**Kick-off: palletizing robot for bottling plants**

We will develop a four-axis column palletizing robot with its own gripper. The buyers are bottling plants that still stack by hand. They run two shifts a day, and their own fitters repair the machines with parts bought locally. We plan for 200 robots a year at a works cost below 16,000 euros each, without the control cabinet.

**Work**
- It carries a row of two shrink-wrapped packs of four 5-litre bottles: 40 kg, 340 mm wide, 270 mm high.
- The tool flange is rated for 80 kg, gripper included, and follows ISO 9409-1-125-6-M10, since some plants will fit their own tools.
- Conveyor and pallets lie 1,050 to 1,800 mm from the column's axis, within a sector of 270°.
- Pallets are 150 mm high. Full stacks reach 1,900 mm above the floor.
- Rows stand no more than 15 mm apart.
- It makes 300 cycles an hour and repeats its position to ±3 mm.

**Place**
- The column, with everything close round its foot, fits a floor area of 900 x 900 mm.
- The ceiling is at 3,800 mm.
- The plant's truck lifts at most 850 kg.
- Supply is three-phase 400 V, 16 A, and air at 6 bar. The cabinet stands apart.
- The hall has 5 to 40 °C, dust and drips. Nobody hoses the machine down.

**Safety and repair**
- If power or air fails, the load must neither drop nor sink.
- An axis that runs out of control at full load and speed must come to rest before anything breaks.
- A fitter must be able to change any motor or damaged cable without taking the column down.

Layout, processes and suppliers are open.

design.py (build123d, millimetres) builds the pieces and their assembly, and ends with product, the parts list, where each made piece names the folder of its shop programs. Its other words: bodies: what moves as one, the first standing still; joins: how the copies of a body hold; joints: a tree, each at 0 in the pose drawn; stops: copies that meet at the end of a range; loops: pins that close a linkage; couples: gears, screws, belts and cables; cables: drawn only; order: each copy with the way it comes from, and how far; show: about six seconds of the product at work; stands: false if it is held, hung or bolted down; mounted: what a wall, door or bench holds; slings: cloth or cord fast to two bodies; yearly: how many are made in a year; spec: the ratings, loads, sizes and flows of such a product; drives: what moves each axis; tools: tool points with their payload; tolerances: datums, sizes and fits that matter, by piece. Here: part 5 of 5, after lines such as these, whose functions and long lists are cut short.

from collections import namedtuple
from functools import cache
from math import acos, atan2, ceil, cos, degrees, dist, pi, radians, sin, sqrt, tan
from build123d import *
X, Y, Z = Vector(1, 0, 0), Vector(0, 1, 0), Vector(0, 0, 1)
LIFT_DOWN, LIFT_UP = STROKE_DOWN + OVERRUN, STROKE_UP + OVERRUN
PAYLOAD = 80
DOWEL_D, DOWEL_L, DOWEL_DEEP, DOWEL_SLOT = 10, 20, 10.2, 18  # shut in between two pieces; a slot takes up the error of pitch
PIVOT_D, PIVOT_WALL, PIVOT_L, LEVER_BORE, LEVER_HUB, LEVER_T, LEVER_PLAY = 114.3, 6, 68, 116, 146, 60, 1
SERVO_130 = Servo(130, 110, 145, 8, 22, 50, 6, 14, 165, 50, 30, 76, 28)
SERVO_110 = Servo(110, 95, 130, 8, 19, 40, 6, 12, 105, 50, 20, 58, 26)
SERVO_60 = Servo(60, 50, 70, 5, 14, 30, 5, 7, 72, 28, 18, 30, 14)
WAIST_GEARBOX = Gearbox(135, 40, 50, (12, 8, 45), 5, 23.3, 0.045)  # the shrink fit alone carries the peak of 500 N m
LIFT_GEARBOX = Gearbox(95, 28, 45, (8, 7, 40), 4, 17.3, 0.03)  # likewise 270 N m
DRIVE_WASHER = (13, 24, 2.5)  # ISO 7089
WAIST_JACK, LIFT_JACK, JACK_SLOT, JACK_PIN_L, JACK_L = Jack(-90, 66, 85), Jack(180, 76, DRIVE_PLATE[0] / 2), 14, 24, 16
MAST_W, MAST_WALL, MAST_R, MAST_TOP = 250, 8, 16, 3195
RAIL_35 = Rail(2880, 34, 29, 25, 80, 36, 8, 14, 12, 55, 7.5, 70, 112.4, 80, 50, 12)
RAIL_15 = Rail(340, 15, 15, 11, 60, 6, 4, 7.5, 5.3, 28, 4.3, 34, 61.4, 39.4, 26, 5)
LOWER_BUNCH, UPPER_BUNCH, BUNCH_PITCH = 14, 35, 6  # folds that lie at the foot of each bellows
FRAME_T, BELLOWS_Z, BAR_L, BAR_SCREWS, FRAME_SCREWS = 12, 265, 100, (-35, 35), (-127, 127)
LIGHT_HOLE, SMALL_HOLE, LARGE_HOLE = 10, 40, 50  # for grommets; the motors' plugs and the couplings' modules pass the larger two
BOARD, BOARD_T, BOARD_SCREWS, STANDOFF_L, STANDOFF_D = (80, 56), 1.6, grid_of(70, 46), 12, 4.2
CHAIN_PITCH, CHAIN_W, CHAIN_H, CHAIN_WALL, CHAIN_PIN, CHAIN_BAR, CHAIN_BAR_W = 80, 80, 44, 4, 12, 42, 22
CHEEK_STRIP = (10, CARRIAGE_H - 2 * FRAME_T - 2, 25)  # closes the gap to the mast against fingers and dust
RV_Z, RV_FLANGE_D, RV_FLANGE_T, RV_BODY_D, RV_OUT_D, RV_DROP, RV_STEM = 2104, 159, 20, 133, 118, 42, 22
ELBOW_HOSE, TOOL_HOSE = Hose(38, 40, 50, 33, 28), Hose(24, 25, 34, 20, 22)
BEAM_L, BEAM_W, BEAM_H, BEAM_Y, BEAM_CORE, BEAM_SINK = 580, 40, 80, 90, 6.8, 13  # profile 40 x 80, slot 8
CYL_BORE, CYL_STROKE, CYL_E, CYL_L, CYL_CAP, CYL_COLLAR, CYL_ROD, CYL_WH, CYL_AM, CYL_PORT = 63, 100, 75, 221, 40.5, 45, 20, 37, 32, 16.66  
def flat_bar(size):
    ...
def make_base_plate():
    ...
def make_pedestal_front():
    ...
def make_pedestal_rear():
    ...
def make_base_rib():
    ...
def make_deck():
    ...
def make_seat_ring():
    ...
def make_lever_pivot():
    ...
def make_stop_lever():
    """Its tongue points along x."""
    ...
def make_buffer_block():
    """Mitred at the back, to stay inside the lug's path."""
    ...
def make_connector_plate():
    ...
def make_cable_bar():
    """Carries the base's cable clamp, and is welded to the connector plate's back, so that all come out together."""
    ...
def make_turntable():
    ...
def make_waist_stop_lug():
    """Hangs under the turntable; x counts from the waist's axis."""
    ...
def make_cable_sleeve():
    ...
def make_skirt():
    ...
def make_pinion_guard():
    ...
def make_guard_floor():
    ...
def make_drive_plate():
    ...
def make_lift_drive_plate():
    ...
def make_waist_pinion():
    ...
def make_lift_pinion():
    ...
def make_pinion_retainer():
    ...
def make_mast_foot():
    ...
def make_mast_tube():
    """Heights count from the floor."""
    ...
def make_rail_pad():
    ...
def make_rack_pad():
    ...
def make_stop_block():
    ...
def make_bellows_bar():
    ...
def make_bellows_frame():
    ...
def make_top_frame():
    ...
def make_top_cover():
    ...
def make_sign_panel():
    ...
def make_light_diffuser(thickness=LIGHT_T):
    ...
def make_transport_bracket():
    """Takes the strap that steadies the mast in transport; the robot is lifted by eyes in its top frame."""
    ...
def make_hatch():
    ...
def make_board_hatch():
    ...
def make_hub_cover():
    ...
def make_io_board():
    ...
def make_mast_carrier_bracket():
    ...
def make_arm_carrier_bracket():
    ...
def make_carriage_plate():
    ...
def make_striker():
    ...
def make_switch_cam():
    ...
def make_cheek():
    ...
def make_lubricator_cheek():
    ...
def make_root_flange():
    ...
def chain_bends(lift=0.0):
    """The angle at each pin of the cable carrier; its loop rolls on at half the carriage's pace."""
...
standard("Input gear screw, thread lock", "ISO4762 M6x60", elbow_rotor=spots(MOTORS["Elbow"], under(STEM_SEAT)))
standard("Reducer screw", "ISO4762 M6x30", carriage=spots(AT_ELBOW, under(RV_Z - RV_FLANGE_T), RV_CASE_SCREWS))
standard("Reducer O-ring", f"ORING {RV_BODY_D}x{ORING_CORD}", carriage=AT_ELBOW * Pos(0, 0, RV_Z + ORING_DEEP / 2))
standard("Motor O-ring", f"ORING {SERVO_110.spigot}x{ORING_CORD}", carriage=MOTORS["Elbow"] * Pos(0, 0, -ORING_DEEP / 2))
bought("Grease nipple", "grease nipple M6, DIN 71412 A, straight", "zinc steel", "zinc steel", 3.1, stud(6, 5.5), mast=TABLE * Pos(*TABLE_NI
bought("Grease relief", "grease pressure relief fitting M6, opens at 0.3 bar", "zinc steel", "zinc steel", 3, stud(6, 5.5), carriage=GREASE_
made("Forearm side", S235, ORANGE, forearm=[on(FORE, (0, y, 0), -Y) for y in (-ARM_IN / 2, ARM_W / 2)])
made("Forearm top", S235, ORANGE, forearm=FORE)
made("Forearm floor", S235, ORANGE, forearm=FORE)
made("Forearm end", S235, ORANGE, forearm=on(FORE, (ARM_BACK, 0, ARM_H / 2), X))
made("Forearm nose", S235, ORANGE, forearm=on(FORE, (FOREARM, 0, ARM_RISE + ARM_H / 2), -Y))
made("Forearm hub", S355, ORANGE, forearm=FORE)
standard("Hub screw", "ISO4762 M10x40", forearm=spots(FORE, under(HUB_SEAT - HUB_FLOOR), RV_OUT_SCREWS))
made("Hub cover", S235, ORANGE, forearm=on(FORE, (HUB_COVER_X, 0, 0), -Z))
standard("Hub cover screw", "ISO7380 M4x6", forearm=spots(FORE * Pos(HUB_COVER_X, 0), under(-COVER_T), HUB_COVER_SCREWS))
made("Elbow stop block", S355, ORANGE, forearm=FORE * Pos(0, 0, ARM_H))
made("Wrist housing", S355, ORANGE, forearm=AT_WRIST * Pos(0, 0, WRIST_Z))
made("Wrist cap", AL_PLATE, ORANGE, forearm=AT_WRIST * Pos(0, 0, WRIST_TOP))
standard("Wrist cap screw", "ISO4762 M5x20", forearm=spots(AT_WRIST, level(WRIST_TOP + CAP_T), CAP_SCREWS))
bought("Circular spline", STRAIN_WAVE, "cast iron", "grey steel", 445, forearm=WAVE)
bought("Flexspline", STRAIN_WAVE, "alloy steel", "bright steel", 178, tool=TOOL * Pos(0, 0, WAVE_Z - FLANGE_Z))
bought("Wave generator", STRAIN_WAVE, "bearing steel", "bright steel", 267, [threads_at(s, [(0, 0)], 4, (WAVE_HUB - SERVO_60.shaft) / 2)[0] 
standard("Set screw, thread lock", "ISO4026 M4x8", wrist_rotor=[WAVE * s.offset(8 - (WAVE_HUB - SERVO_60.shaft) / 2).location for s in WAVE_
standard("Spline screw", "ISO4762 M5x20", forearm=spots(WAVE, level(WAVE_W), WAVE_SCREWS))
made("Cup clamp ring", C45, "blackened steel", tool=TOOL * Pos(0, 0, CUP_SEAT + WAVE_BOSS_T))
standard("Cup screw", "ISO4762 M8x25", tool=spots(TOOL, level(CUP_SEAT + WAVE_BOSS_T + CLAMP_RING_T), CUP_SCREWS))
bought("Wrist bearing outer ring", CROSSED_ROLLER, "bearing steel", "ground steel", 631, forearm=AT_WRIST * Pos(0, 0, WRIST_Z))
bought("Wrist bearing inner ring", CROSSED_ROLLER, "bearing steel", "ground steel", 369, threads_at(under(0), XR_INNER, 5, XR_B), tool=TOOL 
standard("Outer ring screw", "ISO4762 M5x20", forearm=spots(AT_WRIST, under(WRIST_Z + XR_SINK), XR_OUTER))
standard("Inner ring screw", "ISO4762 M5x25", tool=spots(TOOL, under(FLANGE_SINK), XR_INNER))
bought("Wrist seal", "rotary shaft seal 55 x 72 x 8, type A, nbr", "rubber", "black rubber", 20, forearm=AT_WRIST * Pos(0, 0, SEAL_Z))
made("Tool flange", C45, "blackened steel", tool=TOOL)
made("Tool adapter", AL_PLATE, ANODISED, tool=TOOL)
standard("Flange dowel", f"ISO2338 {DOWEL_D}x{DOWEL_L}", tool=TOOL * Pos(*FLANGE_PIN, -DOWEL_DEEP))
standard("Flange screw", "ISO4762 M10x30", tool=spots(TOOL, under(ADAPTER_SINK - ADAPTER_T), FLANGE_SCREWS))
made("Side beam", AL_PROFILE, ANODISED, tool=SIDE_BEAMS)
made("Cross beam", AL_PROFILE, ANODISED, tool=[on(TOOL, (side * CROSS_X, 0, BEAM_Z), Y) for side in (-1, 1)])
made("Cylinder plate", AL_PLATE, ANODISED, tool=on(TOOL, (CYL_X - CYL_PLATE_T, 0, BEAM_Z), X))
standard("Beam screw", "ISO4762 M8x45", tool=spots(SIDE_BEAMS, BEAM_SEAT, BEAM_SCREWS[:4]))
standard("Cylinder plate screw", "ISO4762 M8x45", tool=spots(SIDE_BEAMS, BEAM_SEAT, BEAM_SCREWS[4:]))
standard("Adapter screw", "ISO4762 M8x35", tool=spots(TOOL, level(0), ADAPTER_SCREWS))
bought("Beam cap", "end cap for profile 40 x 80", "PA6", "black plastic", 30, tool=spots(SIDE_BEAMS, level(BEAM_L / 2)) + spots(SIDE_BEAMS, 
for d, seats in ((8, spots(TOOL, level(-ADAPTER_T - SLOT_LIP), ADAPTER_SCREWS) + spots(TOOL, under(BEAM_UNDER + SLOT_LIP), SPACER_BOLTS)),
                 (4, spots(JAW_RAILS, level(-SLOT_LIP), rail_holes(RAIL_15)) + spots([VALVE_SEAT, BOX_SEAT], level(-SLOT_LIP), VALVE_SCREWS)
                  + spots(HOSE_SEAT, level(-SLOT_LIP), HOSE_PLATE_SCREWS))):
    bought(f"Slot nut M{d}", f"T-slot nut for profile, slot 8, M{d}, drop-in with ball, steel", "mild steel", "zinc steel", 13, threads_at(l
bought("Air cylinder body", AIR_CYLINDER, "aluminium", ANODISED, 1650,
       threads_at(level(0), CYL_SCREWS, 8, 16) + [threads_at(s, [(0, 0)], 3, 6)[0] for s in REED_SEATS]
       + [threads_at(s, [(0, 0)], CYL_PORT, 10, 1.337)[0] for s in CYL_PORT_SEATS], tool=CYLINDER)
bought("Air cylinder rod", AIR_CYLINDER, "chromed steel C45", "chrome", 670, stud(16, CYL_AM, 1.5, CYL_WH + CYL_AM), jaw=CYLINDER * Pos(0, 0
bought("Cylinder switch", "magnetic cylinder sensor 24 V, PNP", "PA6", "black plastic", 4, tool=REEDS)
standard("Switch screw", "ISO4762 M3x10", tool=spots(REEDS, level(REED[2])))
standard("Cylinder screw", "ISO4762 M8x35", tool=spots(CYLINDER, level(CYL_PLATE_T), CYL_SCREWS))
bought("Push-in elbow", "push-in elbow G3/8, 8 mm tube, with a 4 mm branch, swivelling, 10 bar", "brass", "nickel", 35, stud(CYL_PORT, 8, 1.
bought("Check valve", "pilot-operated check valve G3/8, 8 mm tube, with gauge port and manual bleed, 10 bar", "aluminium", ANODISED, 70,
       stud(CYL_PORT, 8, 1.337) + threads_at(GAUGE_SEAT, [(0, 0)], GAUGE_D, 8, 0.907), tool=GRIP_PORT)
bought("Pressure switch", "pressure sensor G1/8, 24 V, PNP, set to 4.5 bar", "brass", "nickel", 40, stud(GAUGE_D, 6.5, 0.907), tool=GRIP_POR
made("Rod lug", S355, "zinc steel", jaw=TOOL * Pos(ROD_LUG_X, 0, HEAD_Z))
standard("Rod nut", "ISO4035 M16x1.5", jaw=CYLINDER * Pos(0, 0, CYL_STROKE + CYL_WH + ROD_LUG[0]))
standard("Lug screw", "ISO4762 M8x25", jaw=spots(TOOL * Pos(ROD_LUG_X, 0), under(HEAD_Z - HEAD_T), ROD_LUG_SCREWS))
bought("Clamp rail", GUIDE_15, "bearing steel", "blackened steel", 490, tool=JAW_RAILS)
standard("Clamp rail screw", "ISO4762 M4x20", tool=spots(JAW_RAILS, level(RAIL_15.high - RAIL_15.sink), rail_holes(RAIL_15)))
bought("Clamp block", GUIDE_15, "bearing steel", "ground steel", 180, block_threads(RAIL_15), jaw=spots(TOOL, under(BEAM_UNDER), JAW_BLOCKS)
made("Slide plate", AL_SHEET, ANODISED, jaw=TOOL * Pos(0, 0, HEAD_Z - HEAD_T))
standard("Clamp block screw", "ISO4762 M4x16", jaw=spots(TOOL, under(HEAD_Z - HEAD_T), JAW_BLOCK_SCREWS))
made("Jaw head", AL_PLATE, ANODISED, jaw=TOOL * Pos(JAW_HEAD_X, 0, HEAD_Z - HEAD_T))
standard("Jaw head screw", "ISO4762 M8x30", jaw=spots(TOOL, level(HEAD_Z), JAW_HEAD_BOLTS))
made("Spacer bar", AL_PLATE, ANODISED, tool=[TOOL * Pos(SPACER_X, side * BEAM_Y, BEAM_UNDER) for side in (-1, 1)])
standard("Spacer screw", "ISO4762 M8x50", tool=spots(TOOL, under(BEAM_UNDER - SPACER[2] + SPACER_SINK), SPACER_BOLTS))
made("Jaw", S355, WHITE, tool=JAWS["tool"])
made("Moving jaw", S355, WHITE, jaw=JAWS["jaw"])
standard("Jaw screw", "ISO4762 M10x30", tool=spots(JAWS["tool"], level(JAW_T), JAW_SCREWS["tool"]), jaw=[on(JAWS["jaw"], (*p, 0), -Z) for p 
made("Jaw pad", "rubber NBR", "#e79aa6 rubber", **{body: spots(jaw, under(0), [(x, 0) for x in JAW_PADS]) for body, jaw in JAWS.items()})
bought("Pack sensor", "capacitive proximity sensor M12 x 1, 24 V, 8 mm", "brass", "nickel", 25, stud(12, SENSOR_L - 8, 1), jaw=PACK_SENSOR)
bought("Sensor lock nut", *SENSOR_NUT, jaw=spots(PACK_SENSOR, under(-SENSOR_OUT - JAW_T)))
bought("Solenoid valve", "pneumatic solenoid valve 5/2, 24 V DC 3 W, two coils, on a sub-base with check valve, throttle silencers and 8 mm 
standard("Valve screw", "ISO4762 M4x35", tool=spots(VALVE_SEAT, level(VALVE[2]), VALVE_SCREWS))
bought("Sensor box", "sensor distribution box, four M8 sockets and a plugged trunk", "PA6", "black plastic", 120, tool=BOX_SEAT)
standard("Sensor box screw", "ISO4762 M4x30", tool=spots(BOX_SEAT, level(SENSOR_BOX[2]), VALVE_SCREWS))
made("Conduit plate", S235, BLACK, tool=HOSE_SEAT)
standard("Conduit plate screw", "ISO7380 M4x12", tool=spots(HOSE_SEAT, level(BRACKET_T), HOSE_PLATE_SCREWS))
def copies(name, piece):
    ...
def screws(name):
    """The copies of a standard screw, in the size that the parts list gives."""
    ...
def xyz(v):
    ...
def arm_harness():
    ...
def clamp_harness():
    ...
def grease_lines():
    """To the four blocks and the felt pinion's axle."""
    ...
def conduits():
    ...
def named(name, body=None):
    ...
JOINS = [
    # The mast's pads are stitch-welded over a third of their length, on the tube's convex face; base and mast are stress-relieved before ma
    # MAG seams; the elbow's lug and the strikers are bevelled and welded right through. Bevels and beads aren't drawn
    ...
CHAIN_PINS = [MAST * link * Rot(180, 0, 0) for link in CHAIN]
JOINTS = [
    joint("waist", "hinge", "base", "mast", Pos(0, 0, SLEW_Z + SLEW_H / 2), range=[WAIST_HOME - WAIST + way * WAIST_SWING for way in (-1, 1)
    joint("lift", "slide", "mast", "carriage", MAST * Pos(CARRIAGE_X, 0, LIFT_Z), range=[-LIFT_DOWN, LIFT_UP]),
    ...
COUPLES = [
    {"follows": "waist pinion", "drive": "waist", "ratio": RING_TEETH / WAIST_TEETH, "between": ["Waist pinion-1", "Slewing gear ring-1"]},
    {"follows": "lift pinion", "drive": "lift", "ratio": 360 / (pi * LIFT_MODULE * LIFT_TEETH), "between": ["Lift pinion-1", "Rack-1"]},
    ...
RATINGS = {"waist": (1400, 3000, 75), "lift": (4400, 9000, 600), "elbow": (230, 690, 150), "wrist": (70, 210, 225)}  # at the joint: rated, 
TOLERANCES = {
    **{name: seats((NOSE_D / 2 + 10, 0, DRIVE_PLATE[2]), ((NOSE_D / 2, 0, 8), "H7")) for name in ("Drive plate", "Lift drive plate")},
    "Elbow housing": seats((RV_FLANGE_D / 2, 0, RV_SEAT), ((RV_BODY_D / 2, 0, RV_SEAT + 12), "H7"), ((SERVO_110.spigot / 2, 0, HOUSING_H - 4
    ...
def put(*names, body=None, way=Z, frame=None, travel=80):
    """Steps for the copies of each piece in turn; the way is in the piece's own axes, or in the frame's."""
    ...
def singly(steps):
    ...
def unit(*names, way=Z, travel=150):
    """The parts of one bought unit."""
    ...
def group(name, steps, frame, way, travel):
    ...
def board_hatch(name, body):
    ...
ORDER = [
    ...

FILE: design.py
    # the clamp
    *group("clamp frame", [*put("Side beam"), *put("Cross beam", frame=TOOL, travel=120),
                           *[{"put": [copy], "from": xyz(Plane(TOOL).x_dir), "travel": BEAM_L} for _, copy in
                             sorted((place.position.X, f"Slot nut M{d}-{k + 1}") for d in (8, 4) for k, (_, place) in enumerate(PLACES[f"Slot nut M{d}"]))],
                           *put("Beam screw", "Tool adapter", "Flange dowel", "Adapter screw", "Clamp rail", "Clamp rail screw"),
                           *singly(put("Clamp block", frame=TOOL, way=-X, travel=240))[::-1], *put("Beam cap", "Solenoid valve", "Valve screw", "Sensor box", "Sensor box screw", "Conduit plate", "Conduit plate screw"),
                           *put("Tool conduit elbow", "Tool conduit nut", body="tool", travel=150)], TOOL, -Z, 100),
    *put("Flange screw", travel=160),
    *group("cylinder", [*put("Cylinder plate"), *unit("Air cylinder body", "Air cylinder rod", way=-Z, travel=200), *put("Cylinder screw", "Cylinder switch", "Switch screw", "Push-in elbow", "Check valve", "Pressure switch"),
                        *put("Rod lug", way=-X), *put("Rod nut")], TOOL, -Z, 120),
    *put("Cylinder plate screw"),
    *group("sliding jaw", [*put("Slide plate"), *put("Jaw head", way=-Z), *put("Jaw head screw"), *put("Moving jaw", way=-Y), *put("Jaw screw", "Jaw pad", body="jaw")], TOOL, -Z, 100),
    *put("Clamp block screw", "Lug screw"), *put("Pack sensor", way=-Z), *put("Sensor lock nut"),
    *put("Spacer bar", way=-Z), *put("Spacer screw", "Jaw"), *put("Jaw screw", "Jaw pad", body="tool"),
    # cable carrier, boards and covers
    *put("Mast carrier bracket", "Arm carrier bracket", "Angle screw"),
    *[{"put": [link], "in_place": "opened"} for link in ["Carrier end link-1", *named("Carrier link"), "Carrier end link-2"]], *put("End link screw", travel=40),
    *put("Carrier cable grip", frame=BASE, way=-Z),
    *board_hatch("Board hatch", "mast"), *put("Hatch", "Mast hatch", "Hatch screw", "Blanking screw"),
    *put("Lower bellows", "Upper bellows", way=X),
    *[step for k, name in enumerate(("Lubricator cheek", "Cheek")) for step in group(name.lower(), [*put(name), put("Cheek strip")[k]], CHEEKS[k], Z, 80)],
    *put("Cheek screw", "Lubricator", "Lubricator screw"),
    *put("Sign panel", "Sign screw", "Light strip", "Diffuser tape", "Light diffuser", "Top cover", "Top screw"),
    *put("Transport bracket", way=-Z, travel=300), *put("Bracket screw"),
]


def lifting(start, end, **others):
    """The carriage travels at full speed, link by link of the carrier; others: (from, to) of joints that move with it."""
    count, steps = ceil(abs(end - start) / CHAIN_PITCH), []
    for k in range(1, count + 1):
        move = {name: a + (b - a) * k / count for name, (a, b) in (others | {"lift": (start, end)}).items()}
        move |= {body: now - drawn for body, now, drawn in list(zip(CHAIN_BODIES, chain_bends(move["lift"]), chain_bends()))[3:-1]}
        steps.append({"move": move, "seconds": abs(end - start) / count / RATINGS["lift"][2], "steady": True})
    return steps


PICK, CLEARED, PLACE = -320, 160, -1120
SHOW = [*lifting(0, PICK), {"move": {"jaw": 70}, "seconds": 0.3}, *lifting(PICK, CLEARED), {"move": {"waist": 48, "elbow": 142, "wrist": 80}, "seconds": 1.6},
        *lifting(CLEARED, PLACE), {"move": {"jaw": 0}, "seconds": 0.3}, *lifting(PLACE, PLACE - PICK)]

if __name__ == "__main__":
    assembly = Compound(children=[
        *copies("Base plate", make_base_plate()),  # Base plate
        *copies("Pedestal front", make_pedestal_front()),  # Pedestal front
        *copies("Pedestal rear", make_pedestal_rear()),  # Pedestal rear
        *copies("Base rib", make_base_rib()),  # Base rib
        *copies("Deck", make_deck()),  # Deck
        *copies("Seat ring", make_seat_ring()),  # Seat ring
        *copies("Lever pivot", make_lever_pivot()),  # Lever pivot
        *copies("Buffer block", make_buffer_block()),  # Buffer block
        *copies("Stop lever", make_stop_lever()),  # Stop lever
        *copies("Connector plate", make_connector_plate()),  # Connector plate
        *copies("Cable bar", make_cable_bar()),  # Cable bar
        *copies("Floor anchor", make_dowel(16, ANCHOR_L)),  # Floor anchor
        *copies("Anchor washer", make_washer(17, 30, 3)),  # Anchor washer
        *copies("Anchor nut", make_nut(16, 24, 14.8)),  # Anchor nut
        *copies("Waist buffer", make_waist_buffer()),  # Waist buffer
        *copies("Power connector", make_connector()),  # Power connector
        *copies("Signal connector", make_connector()),  # Signal connector
        *screws("Connector screw"),  # Connector screw
        *copies("Air union", make_air_union()),  # Air union
        *copies("Earth contact washer", make_washer(TAG_HOLE, 8, TOOTHED_T)),  # Earth contact washer
        *copies("Earth terminal", make_ring_terminal()),  # Earth terminal
        *copies("Earth terminal sleeve", make_terminal_sleeve()),  # Earth terminal sleeve
        *copies("Earth lock washer", make_washer(TAG_HOLE, 8, TOOTHED_T)),  # Earth lock washer
        *screws("Earth screw"),  # Earth screw
        *copies("Base cable clamp", make_cable_clamp(CLAMPS["Base"])),  # Base cable clamp
        *copies("Mast cable clamp", make_cable_clamp(CLAMPS["Mast"])),  # Mast cable clamp
        *copies("Link cable clamp", make_cable_clamp(CLAMPS["Link"])),  # Link cable clamp
        *copies("Forearm cable clamp", make_cable_clamp(CLAMPS["Forearm"])),  # Forearm cable clamp
        *screws("Panel screw"),  # Panel screw
        *copies("Slewing gear ring", make_slewing_gear_ring()),  # Slewing gear ring
        *copies("Slewing inner ring", make_slewing_inner_ring()),  # Slewing inner ring
        *screws("Gear ring screw"),  # Gear ring screw
        *copies("Turntable", make_turntable()),  # Turntable
        *screws("Turntable screw"),  # Turntable screw
        *copies("Access plug", make_screw_plug()),  # Access plug
        *copies("Waist stop lug", make_waist_stop_lug()),  # Waist stop lug
        *screws("Stop lug screw"),  # Stop lug screw
        *copies("Zero hole plug", make_zero_plug()),  # Zero hole plug
        *copies("Cable sleeve", make_cable_sleeve()),  # Cable sleeve
        *screws("Sleeve screw, thread lock"),  # Sleeve screw, thread lock
        *copies("Skirt", make_skirt()),  # Skirt
        *copies("Pinion guard", make_pinion_guard()),  # Pinion guard
        *copies("Guard floor", make_guard_floor()),  # Guard floor
        *screws("Skirt screw"),  # Skirt screw
        *copies("Waist motor stator", make_servo_stator(SERVO_130)),  # Waist motor stator
        *copies("Waist motor rotor", make_servo_rotor(SERVO_130)),  # Waist motor rotor
        *copies("Waist motor brake", make_servo_brake(SERVO_130)),  # Waist motor brake
        *copies("Waist motor encoder", make_servo_encoder(SERVO_130)),  # Waist motor encoder
        *copies("Lift motor stator", make_servo_stator(SERVO_130)),  # Lift motor stator
        *copies("Lift motor rotor", make_servo_rotor(SERVO_130)),  # Lift motor rotor
        *copies("Lift motor brake", make_servo_brake(SERVO_130)),  # Lift motor brake
        *copies("Lift motor encoder", make_servo_encoder(SERVO_130)),  # Lift motor encoder
        *copies("Elbow motor stator", make_servo_stator(SERVO_110)),  # Elbow motor stator
        *copies("Elbow motor rotor", make_servo_rotor(SERVO_110)),  # Elbow motor rotor
        *copies("Elbow motor brake", make_servo_brake(SERVO_110)),  # Elbow motor brake
        *copies("Elbow motor encoder", make_servo_encoder(SERVO_110)),  # Elbow motor encoder
        *copies("Wrist motor stator", make_servo_stator(SERVO_60)),  # Wrist motor stator
        *copies("Wrist motor rotor", make_servo_rotor(SERVO_60)),  # Wrist motor rotor
        *copies("Wrist motor brake", make_servo_brake(SERVO_60)),  # Wrist motor brake
        *copies("Wrist motor encoder", make_servo_encoder(SERVO_60)),  # Wrist motor encoder
        *copies("Waist gearbox case", make_gearbox_case(WAIST_GEARBOX)),  # Waist gearbox case
        *copies("Waist gearbox adapter", make_gearbox_adapter()),  # Waist gearbox adapter
        *copies("Waist gearbox output", make_gearbox_output(WAIST_GEARBOX)),  # Waist gearbox output
        *copies("Waist gearbox input", make_gearbox_input()),  # Waist gearbox input
        *copies("Waist pinion", make_waist_pinion()),  # Waist pinion
        *copies("Lift gearbox case", make_gearbox_case(LIFT_GEARBOX)),  # Lift gearbox case
        *copies("Lift gearbox adapter", make_gearbox_adapter()),  # Lift gearbox adapter
        *copies("Lift gearbox output", make_gearbox_output(LIFT_GEARBOX)),  # Lift gearbox output
        *copies("Lift gearbox input", make_gearbox_input()),  # Lift gearbox input
        *copies("Lift pinion", make_lift_pinion()),  # Lift pinion
        *screws("Clamp hub screw"),  # Clamp hub screw
        *copies("Waist pinion key", make_key(WAIST_GEARBOX)),  # Waist pinion key
        *copies("Pinion key", make_key(LIFT_GEARBOX)),  # Pinion key

        *copies("Pinion retainer", make_pinion_retainer()),  # Pinion retainer
        *screws("Retainer screw, thread lock"),  # Retainer screw, thread lock
        *copies("Drive plate", make_drive_plate()),  # Drive plate
        *copies("Lift drive plate", make_lift_drive_plate()),  # Lift drive plate
        *copies("Drive dowel", make_dowel(DOWEL_D, JACK_PIN_L)),  # Drive dowel
        *screws("Jack screw, thread lock"),  # Jack screw, thread lock
        *copies("Drive plate washer", make_washer(*DRIVE_WASHER)),  # Drive plate washer
        *screws("Gearbox screw, thread lock"),  # Gearbox screw, thread lock
        *screws("Drive plate screw"),  # Drive plate screw
        *screws("Waist motor screw"),  # Waist motor screw
        *screws("Lift motor screw"),  # Lift motor screw
        *screws("Elbow motor screw"),  # Elbow motor screw
        *screws("Wrist motor screw"),  # Wrist motor screw
        *copies("Mast foot", make_mast_foot()),  # Mast foot
        *screws("Foot screw"),  # Foot screw
        *copies("Foot pin", make_spring_pin()),  # Foot pin
        *copies("Mast tube", make_mast_tube()),  # Mast tube
        *copies("Rail pad", make_rail_pad()),  # Rail pad
        *copies("Rack pad", make_rack_pad()),  # Rack pad
        *copies("Bellows bar", make_bellows_bar()),  # Bellows bar
        *copies("Stop block", make_stop_block()),  # Stop block
        *copies("Lift buffer", make_lift_buffer()),  # Lift buffer
        *copies("Buffer lock nut", make_buffer_lock_nut()),  # Buffer lock nut
        *copies("Top frame", make_top_frame()),  # Top frame
        *copies("Top cover", make_top_cover()),  # Top cover
        *screws("Top screw"),  # Top screw
        *copies("Lift rail", make_rail(RAIL_35)),  # Lift rail
        *screws("Lift rail screw"),  # Lift rail screw
        *copies("Lift block", make_rail_block(RAIL_35)),  # Lift block
        *copies("Rack", make_rack()),  # Rack
        *screws("Rack screw"),  # Rack screw
        *copies("Rack dowel", make_spring_pin()),  # Rack dowel
        *copies("Overtravel switch", make_sensor()),  # Overtravel switch
        *copies("Switch lock nut", make_nut(12, 17, 4)),  # Switch lock nut
        *copies("Bellows frame", make_bellows_frame()),  # Bellows frame
        *screws("Bellows screw"),  # Bellows screw
        *copies("Lower bellows", make_bellows(CARRIAGE_LOW - BELLOWS_Z - FRAME_T, LOWER_BUNCH)),  # Lower bellows
        *copies("Upper bellows", make_bellows(MAST_TOP - FRAME_T - CARRIAGE_TOP, UPPER_BUNCH)),  # Upper bellows
        *copies("Sign panel", make_sign_panel()),  # Sign panel
        *screws("Sign screw"),  # Sign screw
        *copies("Light strip", make_light_strip()),  # Light strip
        *copies("Diffuser tape", make_diffuser_tape()),  # Diffuser tape
        *copies("Light diffuser", make_light_diffuser()),  # Light diffuser
        *copies("Transport bracket", make_transport_bracket()),  # Transport bracket
        *screws("Bracket screw"),  # Bracket screw
        *copies("Hatch", make_hatch()),  # Hatch
        *copies("Mast hatch", make_hatch()),  # Mast hatch
        *copies("Board hatch", make_board_hatch()),  # Board hatch
        *copies("Arm board hatch", make_board_hatch()),  # Arm board hatch
        *screws("Hatch screw"),  # Hatch screw
        *screws("Board hatch screw"),  # Board hatch screw
        *copies("Standoff", make_washer(3, STANDOFF_D, STANDOFF_L)),  # Standoff
        *copies("IO board", make_io_board()),  # IO board
        *screws("Board screw"),  # Board screw
        *copies("Harness coupling", make_harness_coupling()),  # Harness coupling
        *screws("Coupling screw"),  # Coupling screw
        *copies("Coupling plate", make_coupling_plate()),  # Coupling plate
        *screws("Coupling plate screw"),  # Coupling plate screw
        *screws("Blanking screw"),  # Blanking screw
        *copies("Small grommet", make_grommet(SMALL_HOLE)),  # Small grommet
        *copies("Large grommet", make_grommet(LARGE_HOLE)),  # Large grommet
        *copies("Light grommet", make_grommet(LIGHT_HOLE, rim=2, high=2)),  # Light grommet
        *copies("Carrier end link", make_carrier_link(end=True)),  # Carrier end link
        *copies("Carrier link", make_carrier_link()),  # Carrier link
        *copies("Carrier cable grip", make_carrier_grip()),  # Carrier cable grip
        *copies("Mast carrier bracket", make_mast_carrier_bracket()),  # Mast carrier bracket
        *copies("Arm carrier bracket", make_arm_carrier_bracket()),  # Arm carrier bracket
        *screws("Angle screw"),  # Angle screw
        *screws("End link screw"),  # End link screw
        *copies("Elbow conduit fitting", make_conduit_fitting(ELBOW_HOSE)),  # Elbow conduit fitting
        *copies("Elbow conduit nut", make_nut(40, 50, 7)),  # Elbow conduit nut
        *copies("Tool conduit fitting", make_conduit_fitting(TOOL_HOSE)),  # Tool conduit fitting
        *copies("Tool conduit elbow", make_conduit_elbow(TOOL_HOSE)),  # Tool conduit elbow
        *copies("Tool conduit nut", make_nut(25, 32, 6)),  # Tool conduit nut
        *copies("Carriage plate", make_carriage_plate()),  # Carriage plate
        *copies("Striker", make_striker()),  # Striker
        *copies("Switch cam", make_switch_cam()),  # Switch cam
        *screws("Lift block screw"),  # Lift block screw
        *copies("Cheek", make_cheek()),  # Cheek
        *copies("Lubricator cheek", make_lubricator_cheek()),  # Lubricator cheek
        *copies("Cheek strip", flat_bar(CHEEK_STRIP)),  # Cheek strip
        *copies("Lubricator", make_lubricator()),  # Lubricator
        *screws("Lubricator screw"),  # Lubricator screw
        *copies("Felt axle", make_felt_axle()),  # Felt axle
        *copies("Felt pinion", make_felt_pinion()),  # Felt pinion
        *screws("Cheek screw"),  # Cheek screw
        *copies("Root flange", make_root_flange()),  # Root flange
        *copies("Root dowel", make_dowel(DOWEL_D, DOWEL_L)),  # Root dowel
        *screws("Root screw"),  # Root screw
        *copies("Link top", make_link_top()),  # Link top
        *copies("Link side", make_link_side()),  # Link side
        *copies("Link cable side", make_link_cable_side()),  # Link cable side
        *copies("Link floor", make_link_floor()),  # Link floor
        *copies("Link rib", make_link_rib()),  # Link rib
        *copies("Elbow housing", make_elbow_housing()),  # Elbow housing
        *copies("Elbow stop lug", make_elbow_stop_lug()),  # Elbow stop lug
        *copies("Elbow buffer", make_elbow_buffer()),  # Elbow buffer
        *screws("Buffer screw"),  # Buffer screw
        *copies("Cycloidal reducer case", make_cycloidal_case()),  # Cycloidal reducer case
        *copies("Cycloidal reducer output", make_cycloidal_output()),  # Cycloidal reducer output
        *copies("Cycloidal reducer input", make_cycloidal_input()),  # Cycloidal reducer input
        *screws("Input gear screw, thread lock"),  # Input gear screw, thread lock
        *screws("Reducer screw"),  # Reducer screw
        *copies("Reducer O-ring", make_oring(RV_BODY_D)),  # Reducer O-ring
        *copies("Motor O-ring", make_oring(SERVO_110.spigot)),  # Motor O-ring
        *copies("Grease nipple", make_grease_nipple()),  # Grease nipple
        *copies("Grease relief", make_grease_relief()),  # Grease relief
        *copies("Forearm side", make_forearm_side()),  # Forearm side
        *copies("Forearm top", make_forearm_top()),  # Forearm top
        *copies("Forearm floor", make_forearm_floor()),  # Forearm floor
        *copies("Forearm end", make_forearm_end()),  # Forearm end
        *copies("Forearm nose", make_forearm_nose()),  # Forearm nose
        *copies("Forearm hub", make_forearm_hub()),  # Forearm hub
        *screws("Hub screw"),  # Hub screw
        *copies("Hub cover", make_hub_cover()),  # Hub cover
        *screws("Hub cover screw"),  # Hub cover screw
        *copies("Elbow stop block", make_elbow_stop_block()),  # Elbow stop block
        *copies("Wrist housing", make_wrist_housing()),  # Wrist housing
        *copies("Wrist cap", make_wrist_cap()),  # Wrist cap
        *screws("Wrist cap screw"),  # Wrist cap screw
        *copies("Circular spline", make_circular_spline()),  # Circular spline
        *copies("Flexspline", make_flexspline()),  # Flexspline
        *copies("Wave generator", make_wave_generator()),  # Wave generator
        *screws("Set screw, thread lock"),  # Set screw, thread lock
        *screws("Spline screw"),  # Spline screw
        *copies("Cup clamp ring", make_cup_clamp_ring()),  # Cup clamp ring
        *screws("Cup screw"),  # Cup screw
        *copies("Wrist bearing outer ring", make_crossed_roller_outer()),  # Wrist bearing outer ring
        *copies("Wrist bearing inner ring", make_crossed_roller_inner()),  # Wrist bearing inner ring
        *screws("Outer ring screw"),  # Outer ring screw
        *screws("Inner ring screw"),  # Inner ring screw
        *copies("Wrist seal", make_shaft_seal()),  # Wrist seal
        *copies("Tool flange", make_tool_flange()),  # Tool flange
        *copies("Tool adapter", make_tool_adapter()),  # Tool adapter
        *copies("Flange dowel", make_dowel(DOWEL_D, DOWEL_L)),  # Flange dowel
        *screws("Flange screw"),  # Flange screw
        *copies("Side beam", make_side_beam()),  # Side beam
        *copies("Cross beam", make_cross_beam()),  # Cross beam
        *copies("Cylinder plate", make_cylinder_plate()),  # Cylinder plate
        *screws("Beam screw"),  # Beam screw
        *screws("Cylinder plate screw"),  # Cylinder plate screw
        *screws("Adapter screw"),  # Adapter screw
        *copies("Beam cap", make_beam_cap()),  # Beam cap
        *copies("Slot nut M8", make_slot_nut(8)),  # Slot nut M8
        *copies("Slot nut M4", make_slot_nut(4)),  # Slot nut M4
        *copies("Air cylinder body", make_cylinder_body()),  # Air cylinder body
        *copies("Air cylinder rod", make_cylinder_rod()),  # Air cylinder rod
        *copies("Cylinder switch", make_cylinder_switch()),  # Cylinder switch
        *screws("Switch screw"),  # Switch screw
        *screws("Cylinder screw"),  # Cylinder screw
        *copies("Push-in elbow", make_push_in_elbow()),  # Push-in elbow
        *copies("Check valve", make_check_valve()),  # Check valve
        *copies("Pressure switch", make_pressure_switch()),  # Pressure switch
        *copies("Rod lug", make_rod_lug()),  # Rod lug
        *copies("Rod nut", make_nut(16, 24, 8)),  # Rod nut
        *screws("Lug screw"),  # Lug screw
        *copies("Clamp rail", make_rail(RAIL_15)),  # Clamp rail
        *screws("Clamp rail screw"),  # Clamp rail screw
        *copies("Clamp block", make_rail_block(RAIL_15)),  # Clamp block
        *copies("Slide plate", make_slide_plate()),  # Slide plate
        *screws("Clamp block screw"),  # Clamp block screw
        *copies("Jaw head", make_jaw_head()),  # Jaw head
        *screws("Jaw head screw"),  # Jaw head screw
        *copies("Spacer bar", make_spacer_bar()),  # Spacer bar
        *screws("Spacer screw"),  # Spacer screw
        *copies("Jaw", make_jaw()),  # Jaw
        *copies("Moving jaw", make_moving_jaw()),  # Moving jaw
        *screws("Jaw screw"),  # Jaw screw
        *copies("Jaw pad", make_jaw_pad()),  # Jaw pad
        *copies("Pack sensor", make_sensor()),  # Pack sensor
        *copies("Sensor lock nut", make_nut(12, 17, 4)),  # Sensor lock nut
        *copies("Solenoid valve", make_valve()),  # Solenoid valve
        *screws("Valve screw"),  # Valve screw
        *copies("Sensor box", make_sensor_box()),  # Sensor box
        *screws("Sensor box screw"),  # Sensor box screw
        *copies("Conduit plate", make_conduit_plate()),  # Conduit plate
        *screws("Conduit plate screw"),  # Conduit plate screw
    ])

BODIES = ["base", "mast", "carriage", "forearm", "tool", "jaw"]
BODIES += [j["moves"] for j in JOINTS if j["moves"] not in BODIES]
product = {
    "name": "Four-axis column palletizing robot",
    "yearly": 200,
    "pieces": PIECES,
    "bodies": {body: [copy for name in PLACES for copy in named(name, body)] for body in BODIES},
    "joins": JOINS,
    "joints": JOINTS,
    "couples": COUPLES,
    "loops": [{"between": CHAIN_BODIES[-2:], "at": xyz(CHAIN_PINS[-1].position), "axis": xyz(Plane(CHAIN_PINS[-1]).z_dir)}],
    "slings": [[f"{which} bellows-1", "mast", "carriage"] for which in ("Lower", "Upper")],  # they close fold by fold, on stiffeners that ride on the rails

    # Waist and elbow end by the controller's limits, just short of their buffers; the wrist has those limits and its brake.
    "stops": [{"joint": "lift", "at": -LIFT_DOWN, "between": ["Striker-1", "Lift buffer-1"]}, {"joint": "lift", "at": LIFT_UP, "between": ["Striker-2", "Lift buffer-2"]},
              *[{"joint": "jaw", "at": end, "between": ["Air cylinder rod-1", "Air cylinder body-1"]} for end in (0, CYL_STROKE)],
              *[{"joint": "stop lever", "at": way * LEVER_PLAY, "between": ["Stop lever-1", buffer]} for way, buffer in zip((-1, 1), named("Waist buffer"))]],
    "drives": [{"joint": axis, "by": [f"{axis.title()} motor stator-1", f"{axis.title()} motor rotor-1"], "rated": rated, "peak": peak, "speed": speed, "brake": True}
               for axis, (rated, peak, speed) in RATINGS.items()]
              + [{"joint": "jaw", "by": ["Air cylinder body-1", "Air cylinder rod-1"], "rated": 1180, "peak": 1680, "speed": 250}],
    "tools": [{"on": "Tool flange-1", "at": xyz(TOOL.position), "payload_kg": PAYLOAD}],  # the flange's rating; at a friction of 0.5 this clamp holds 40 kg of packs three times over, but on wet film, at 0.2, only barely
    # The controller stands in a cabinet of its own, fed with 3 x 400 V, 16 A; everything below enters at the base's two connectors and its air union.
    # Rail 400 V, from four servo drivers, by the power connector: waist 5 A (15 peak) and lift 7 A (21 peak, two poles a phase) on 4 x 1.5 mm2,
    #   elbow 2 A (6 peak) on 4 x 0.75, wrist 1.2 A (3.6 peak) on 4 x 0.5; cables "... power", each with its motor's earth and fused at its driver.
    #   Base, mast, link and forearm each have an earth wire of 2.5 mm2 and a screw of their own, so no bearing is part of the earth path.
    # Rail 24 V 4 A for the brakes of waist (1 A), lift (1 A), elbow (0.8 A) and wrist (0.3 A), from each driver's brake relay, on a pair in its power cable.
    # Rail 5 V 0.2 A for each absolute encoder, from its driver, by the signal connector; cables "... encoder", 6 poles each.
    # Rail 24 V 2 A for the two IO boards, from the cabinet's supply, by "Mast signals" and "Arm signals": supply, two outputs, four inputs, fused 1 A on each board.
    #   Mast board: a MOSFET drives the light strip (0.5 A); its other channels are the user's.
    #   Arm board: two MOSFETs drive the valve's coils (0.13 A each); inputs by "Clamp sensors" and the sensor box: jaw open, jaw shut on nothing, pack, grip pressure.
    # The two outputs of each overtravel switch go by "Overtravel ..." and the signal connector straight to the cabinet's safety relay, as do the stop buttons
    #   of cabinet, pendant and fence. It has the drivers stop all four axes, then cuts their torque and the brake rail (stop category 1). The robot has no fan.
    # With the arm stretched, the controller limits the waist's acceleration to what the elbow's drive holds.
    # Air at 6 bar, from the cabinet's filter, regulator and dump valve. At a stop the valve keeps its position; if the supply or a tube fails, the check valve
    #   on the cylinder keeps the air in. The robot lifts only with grip pressure, a pack, and the jaw at neither end, and sets down if the pressure sinks.
    "cables": arm_harness() + clamp_harness() + grease_lines() + conduits(),
    "order": ORDER,
    "show": SHOW,
    "tolerances": TOLERANCES,
    "stands": False,
    "mounted": ["Base plate-1", *named("Floor anchor")],
    "spec": {"grams": 640000,
             "volts": 400, "watts": 6600, "mates": [["Tool flange-1", "PCD 125"]],
             "loads": [{"on": "Tool flange-1", "newtons": round(9.81 * PAYLOAD), "way": [0, 0, -1], "at": xyz(TOOL.position)}]},
}
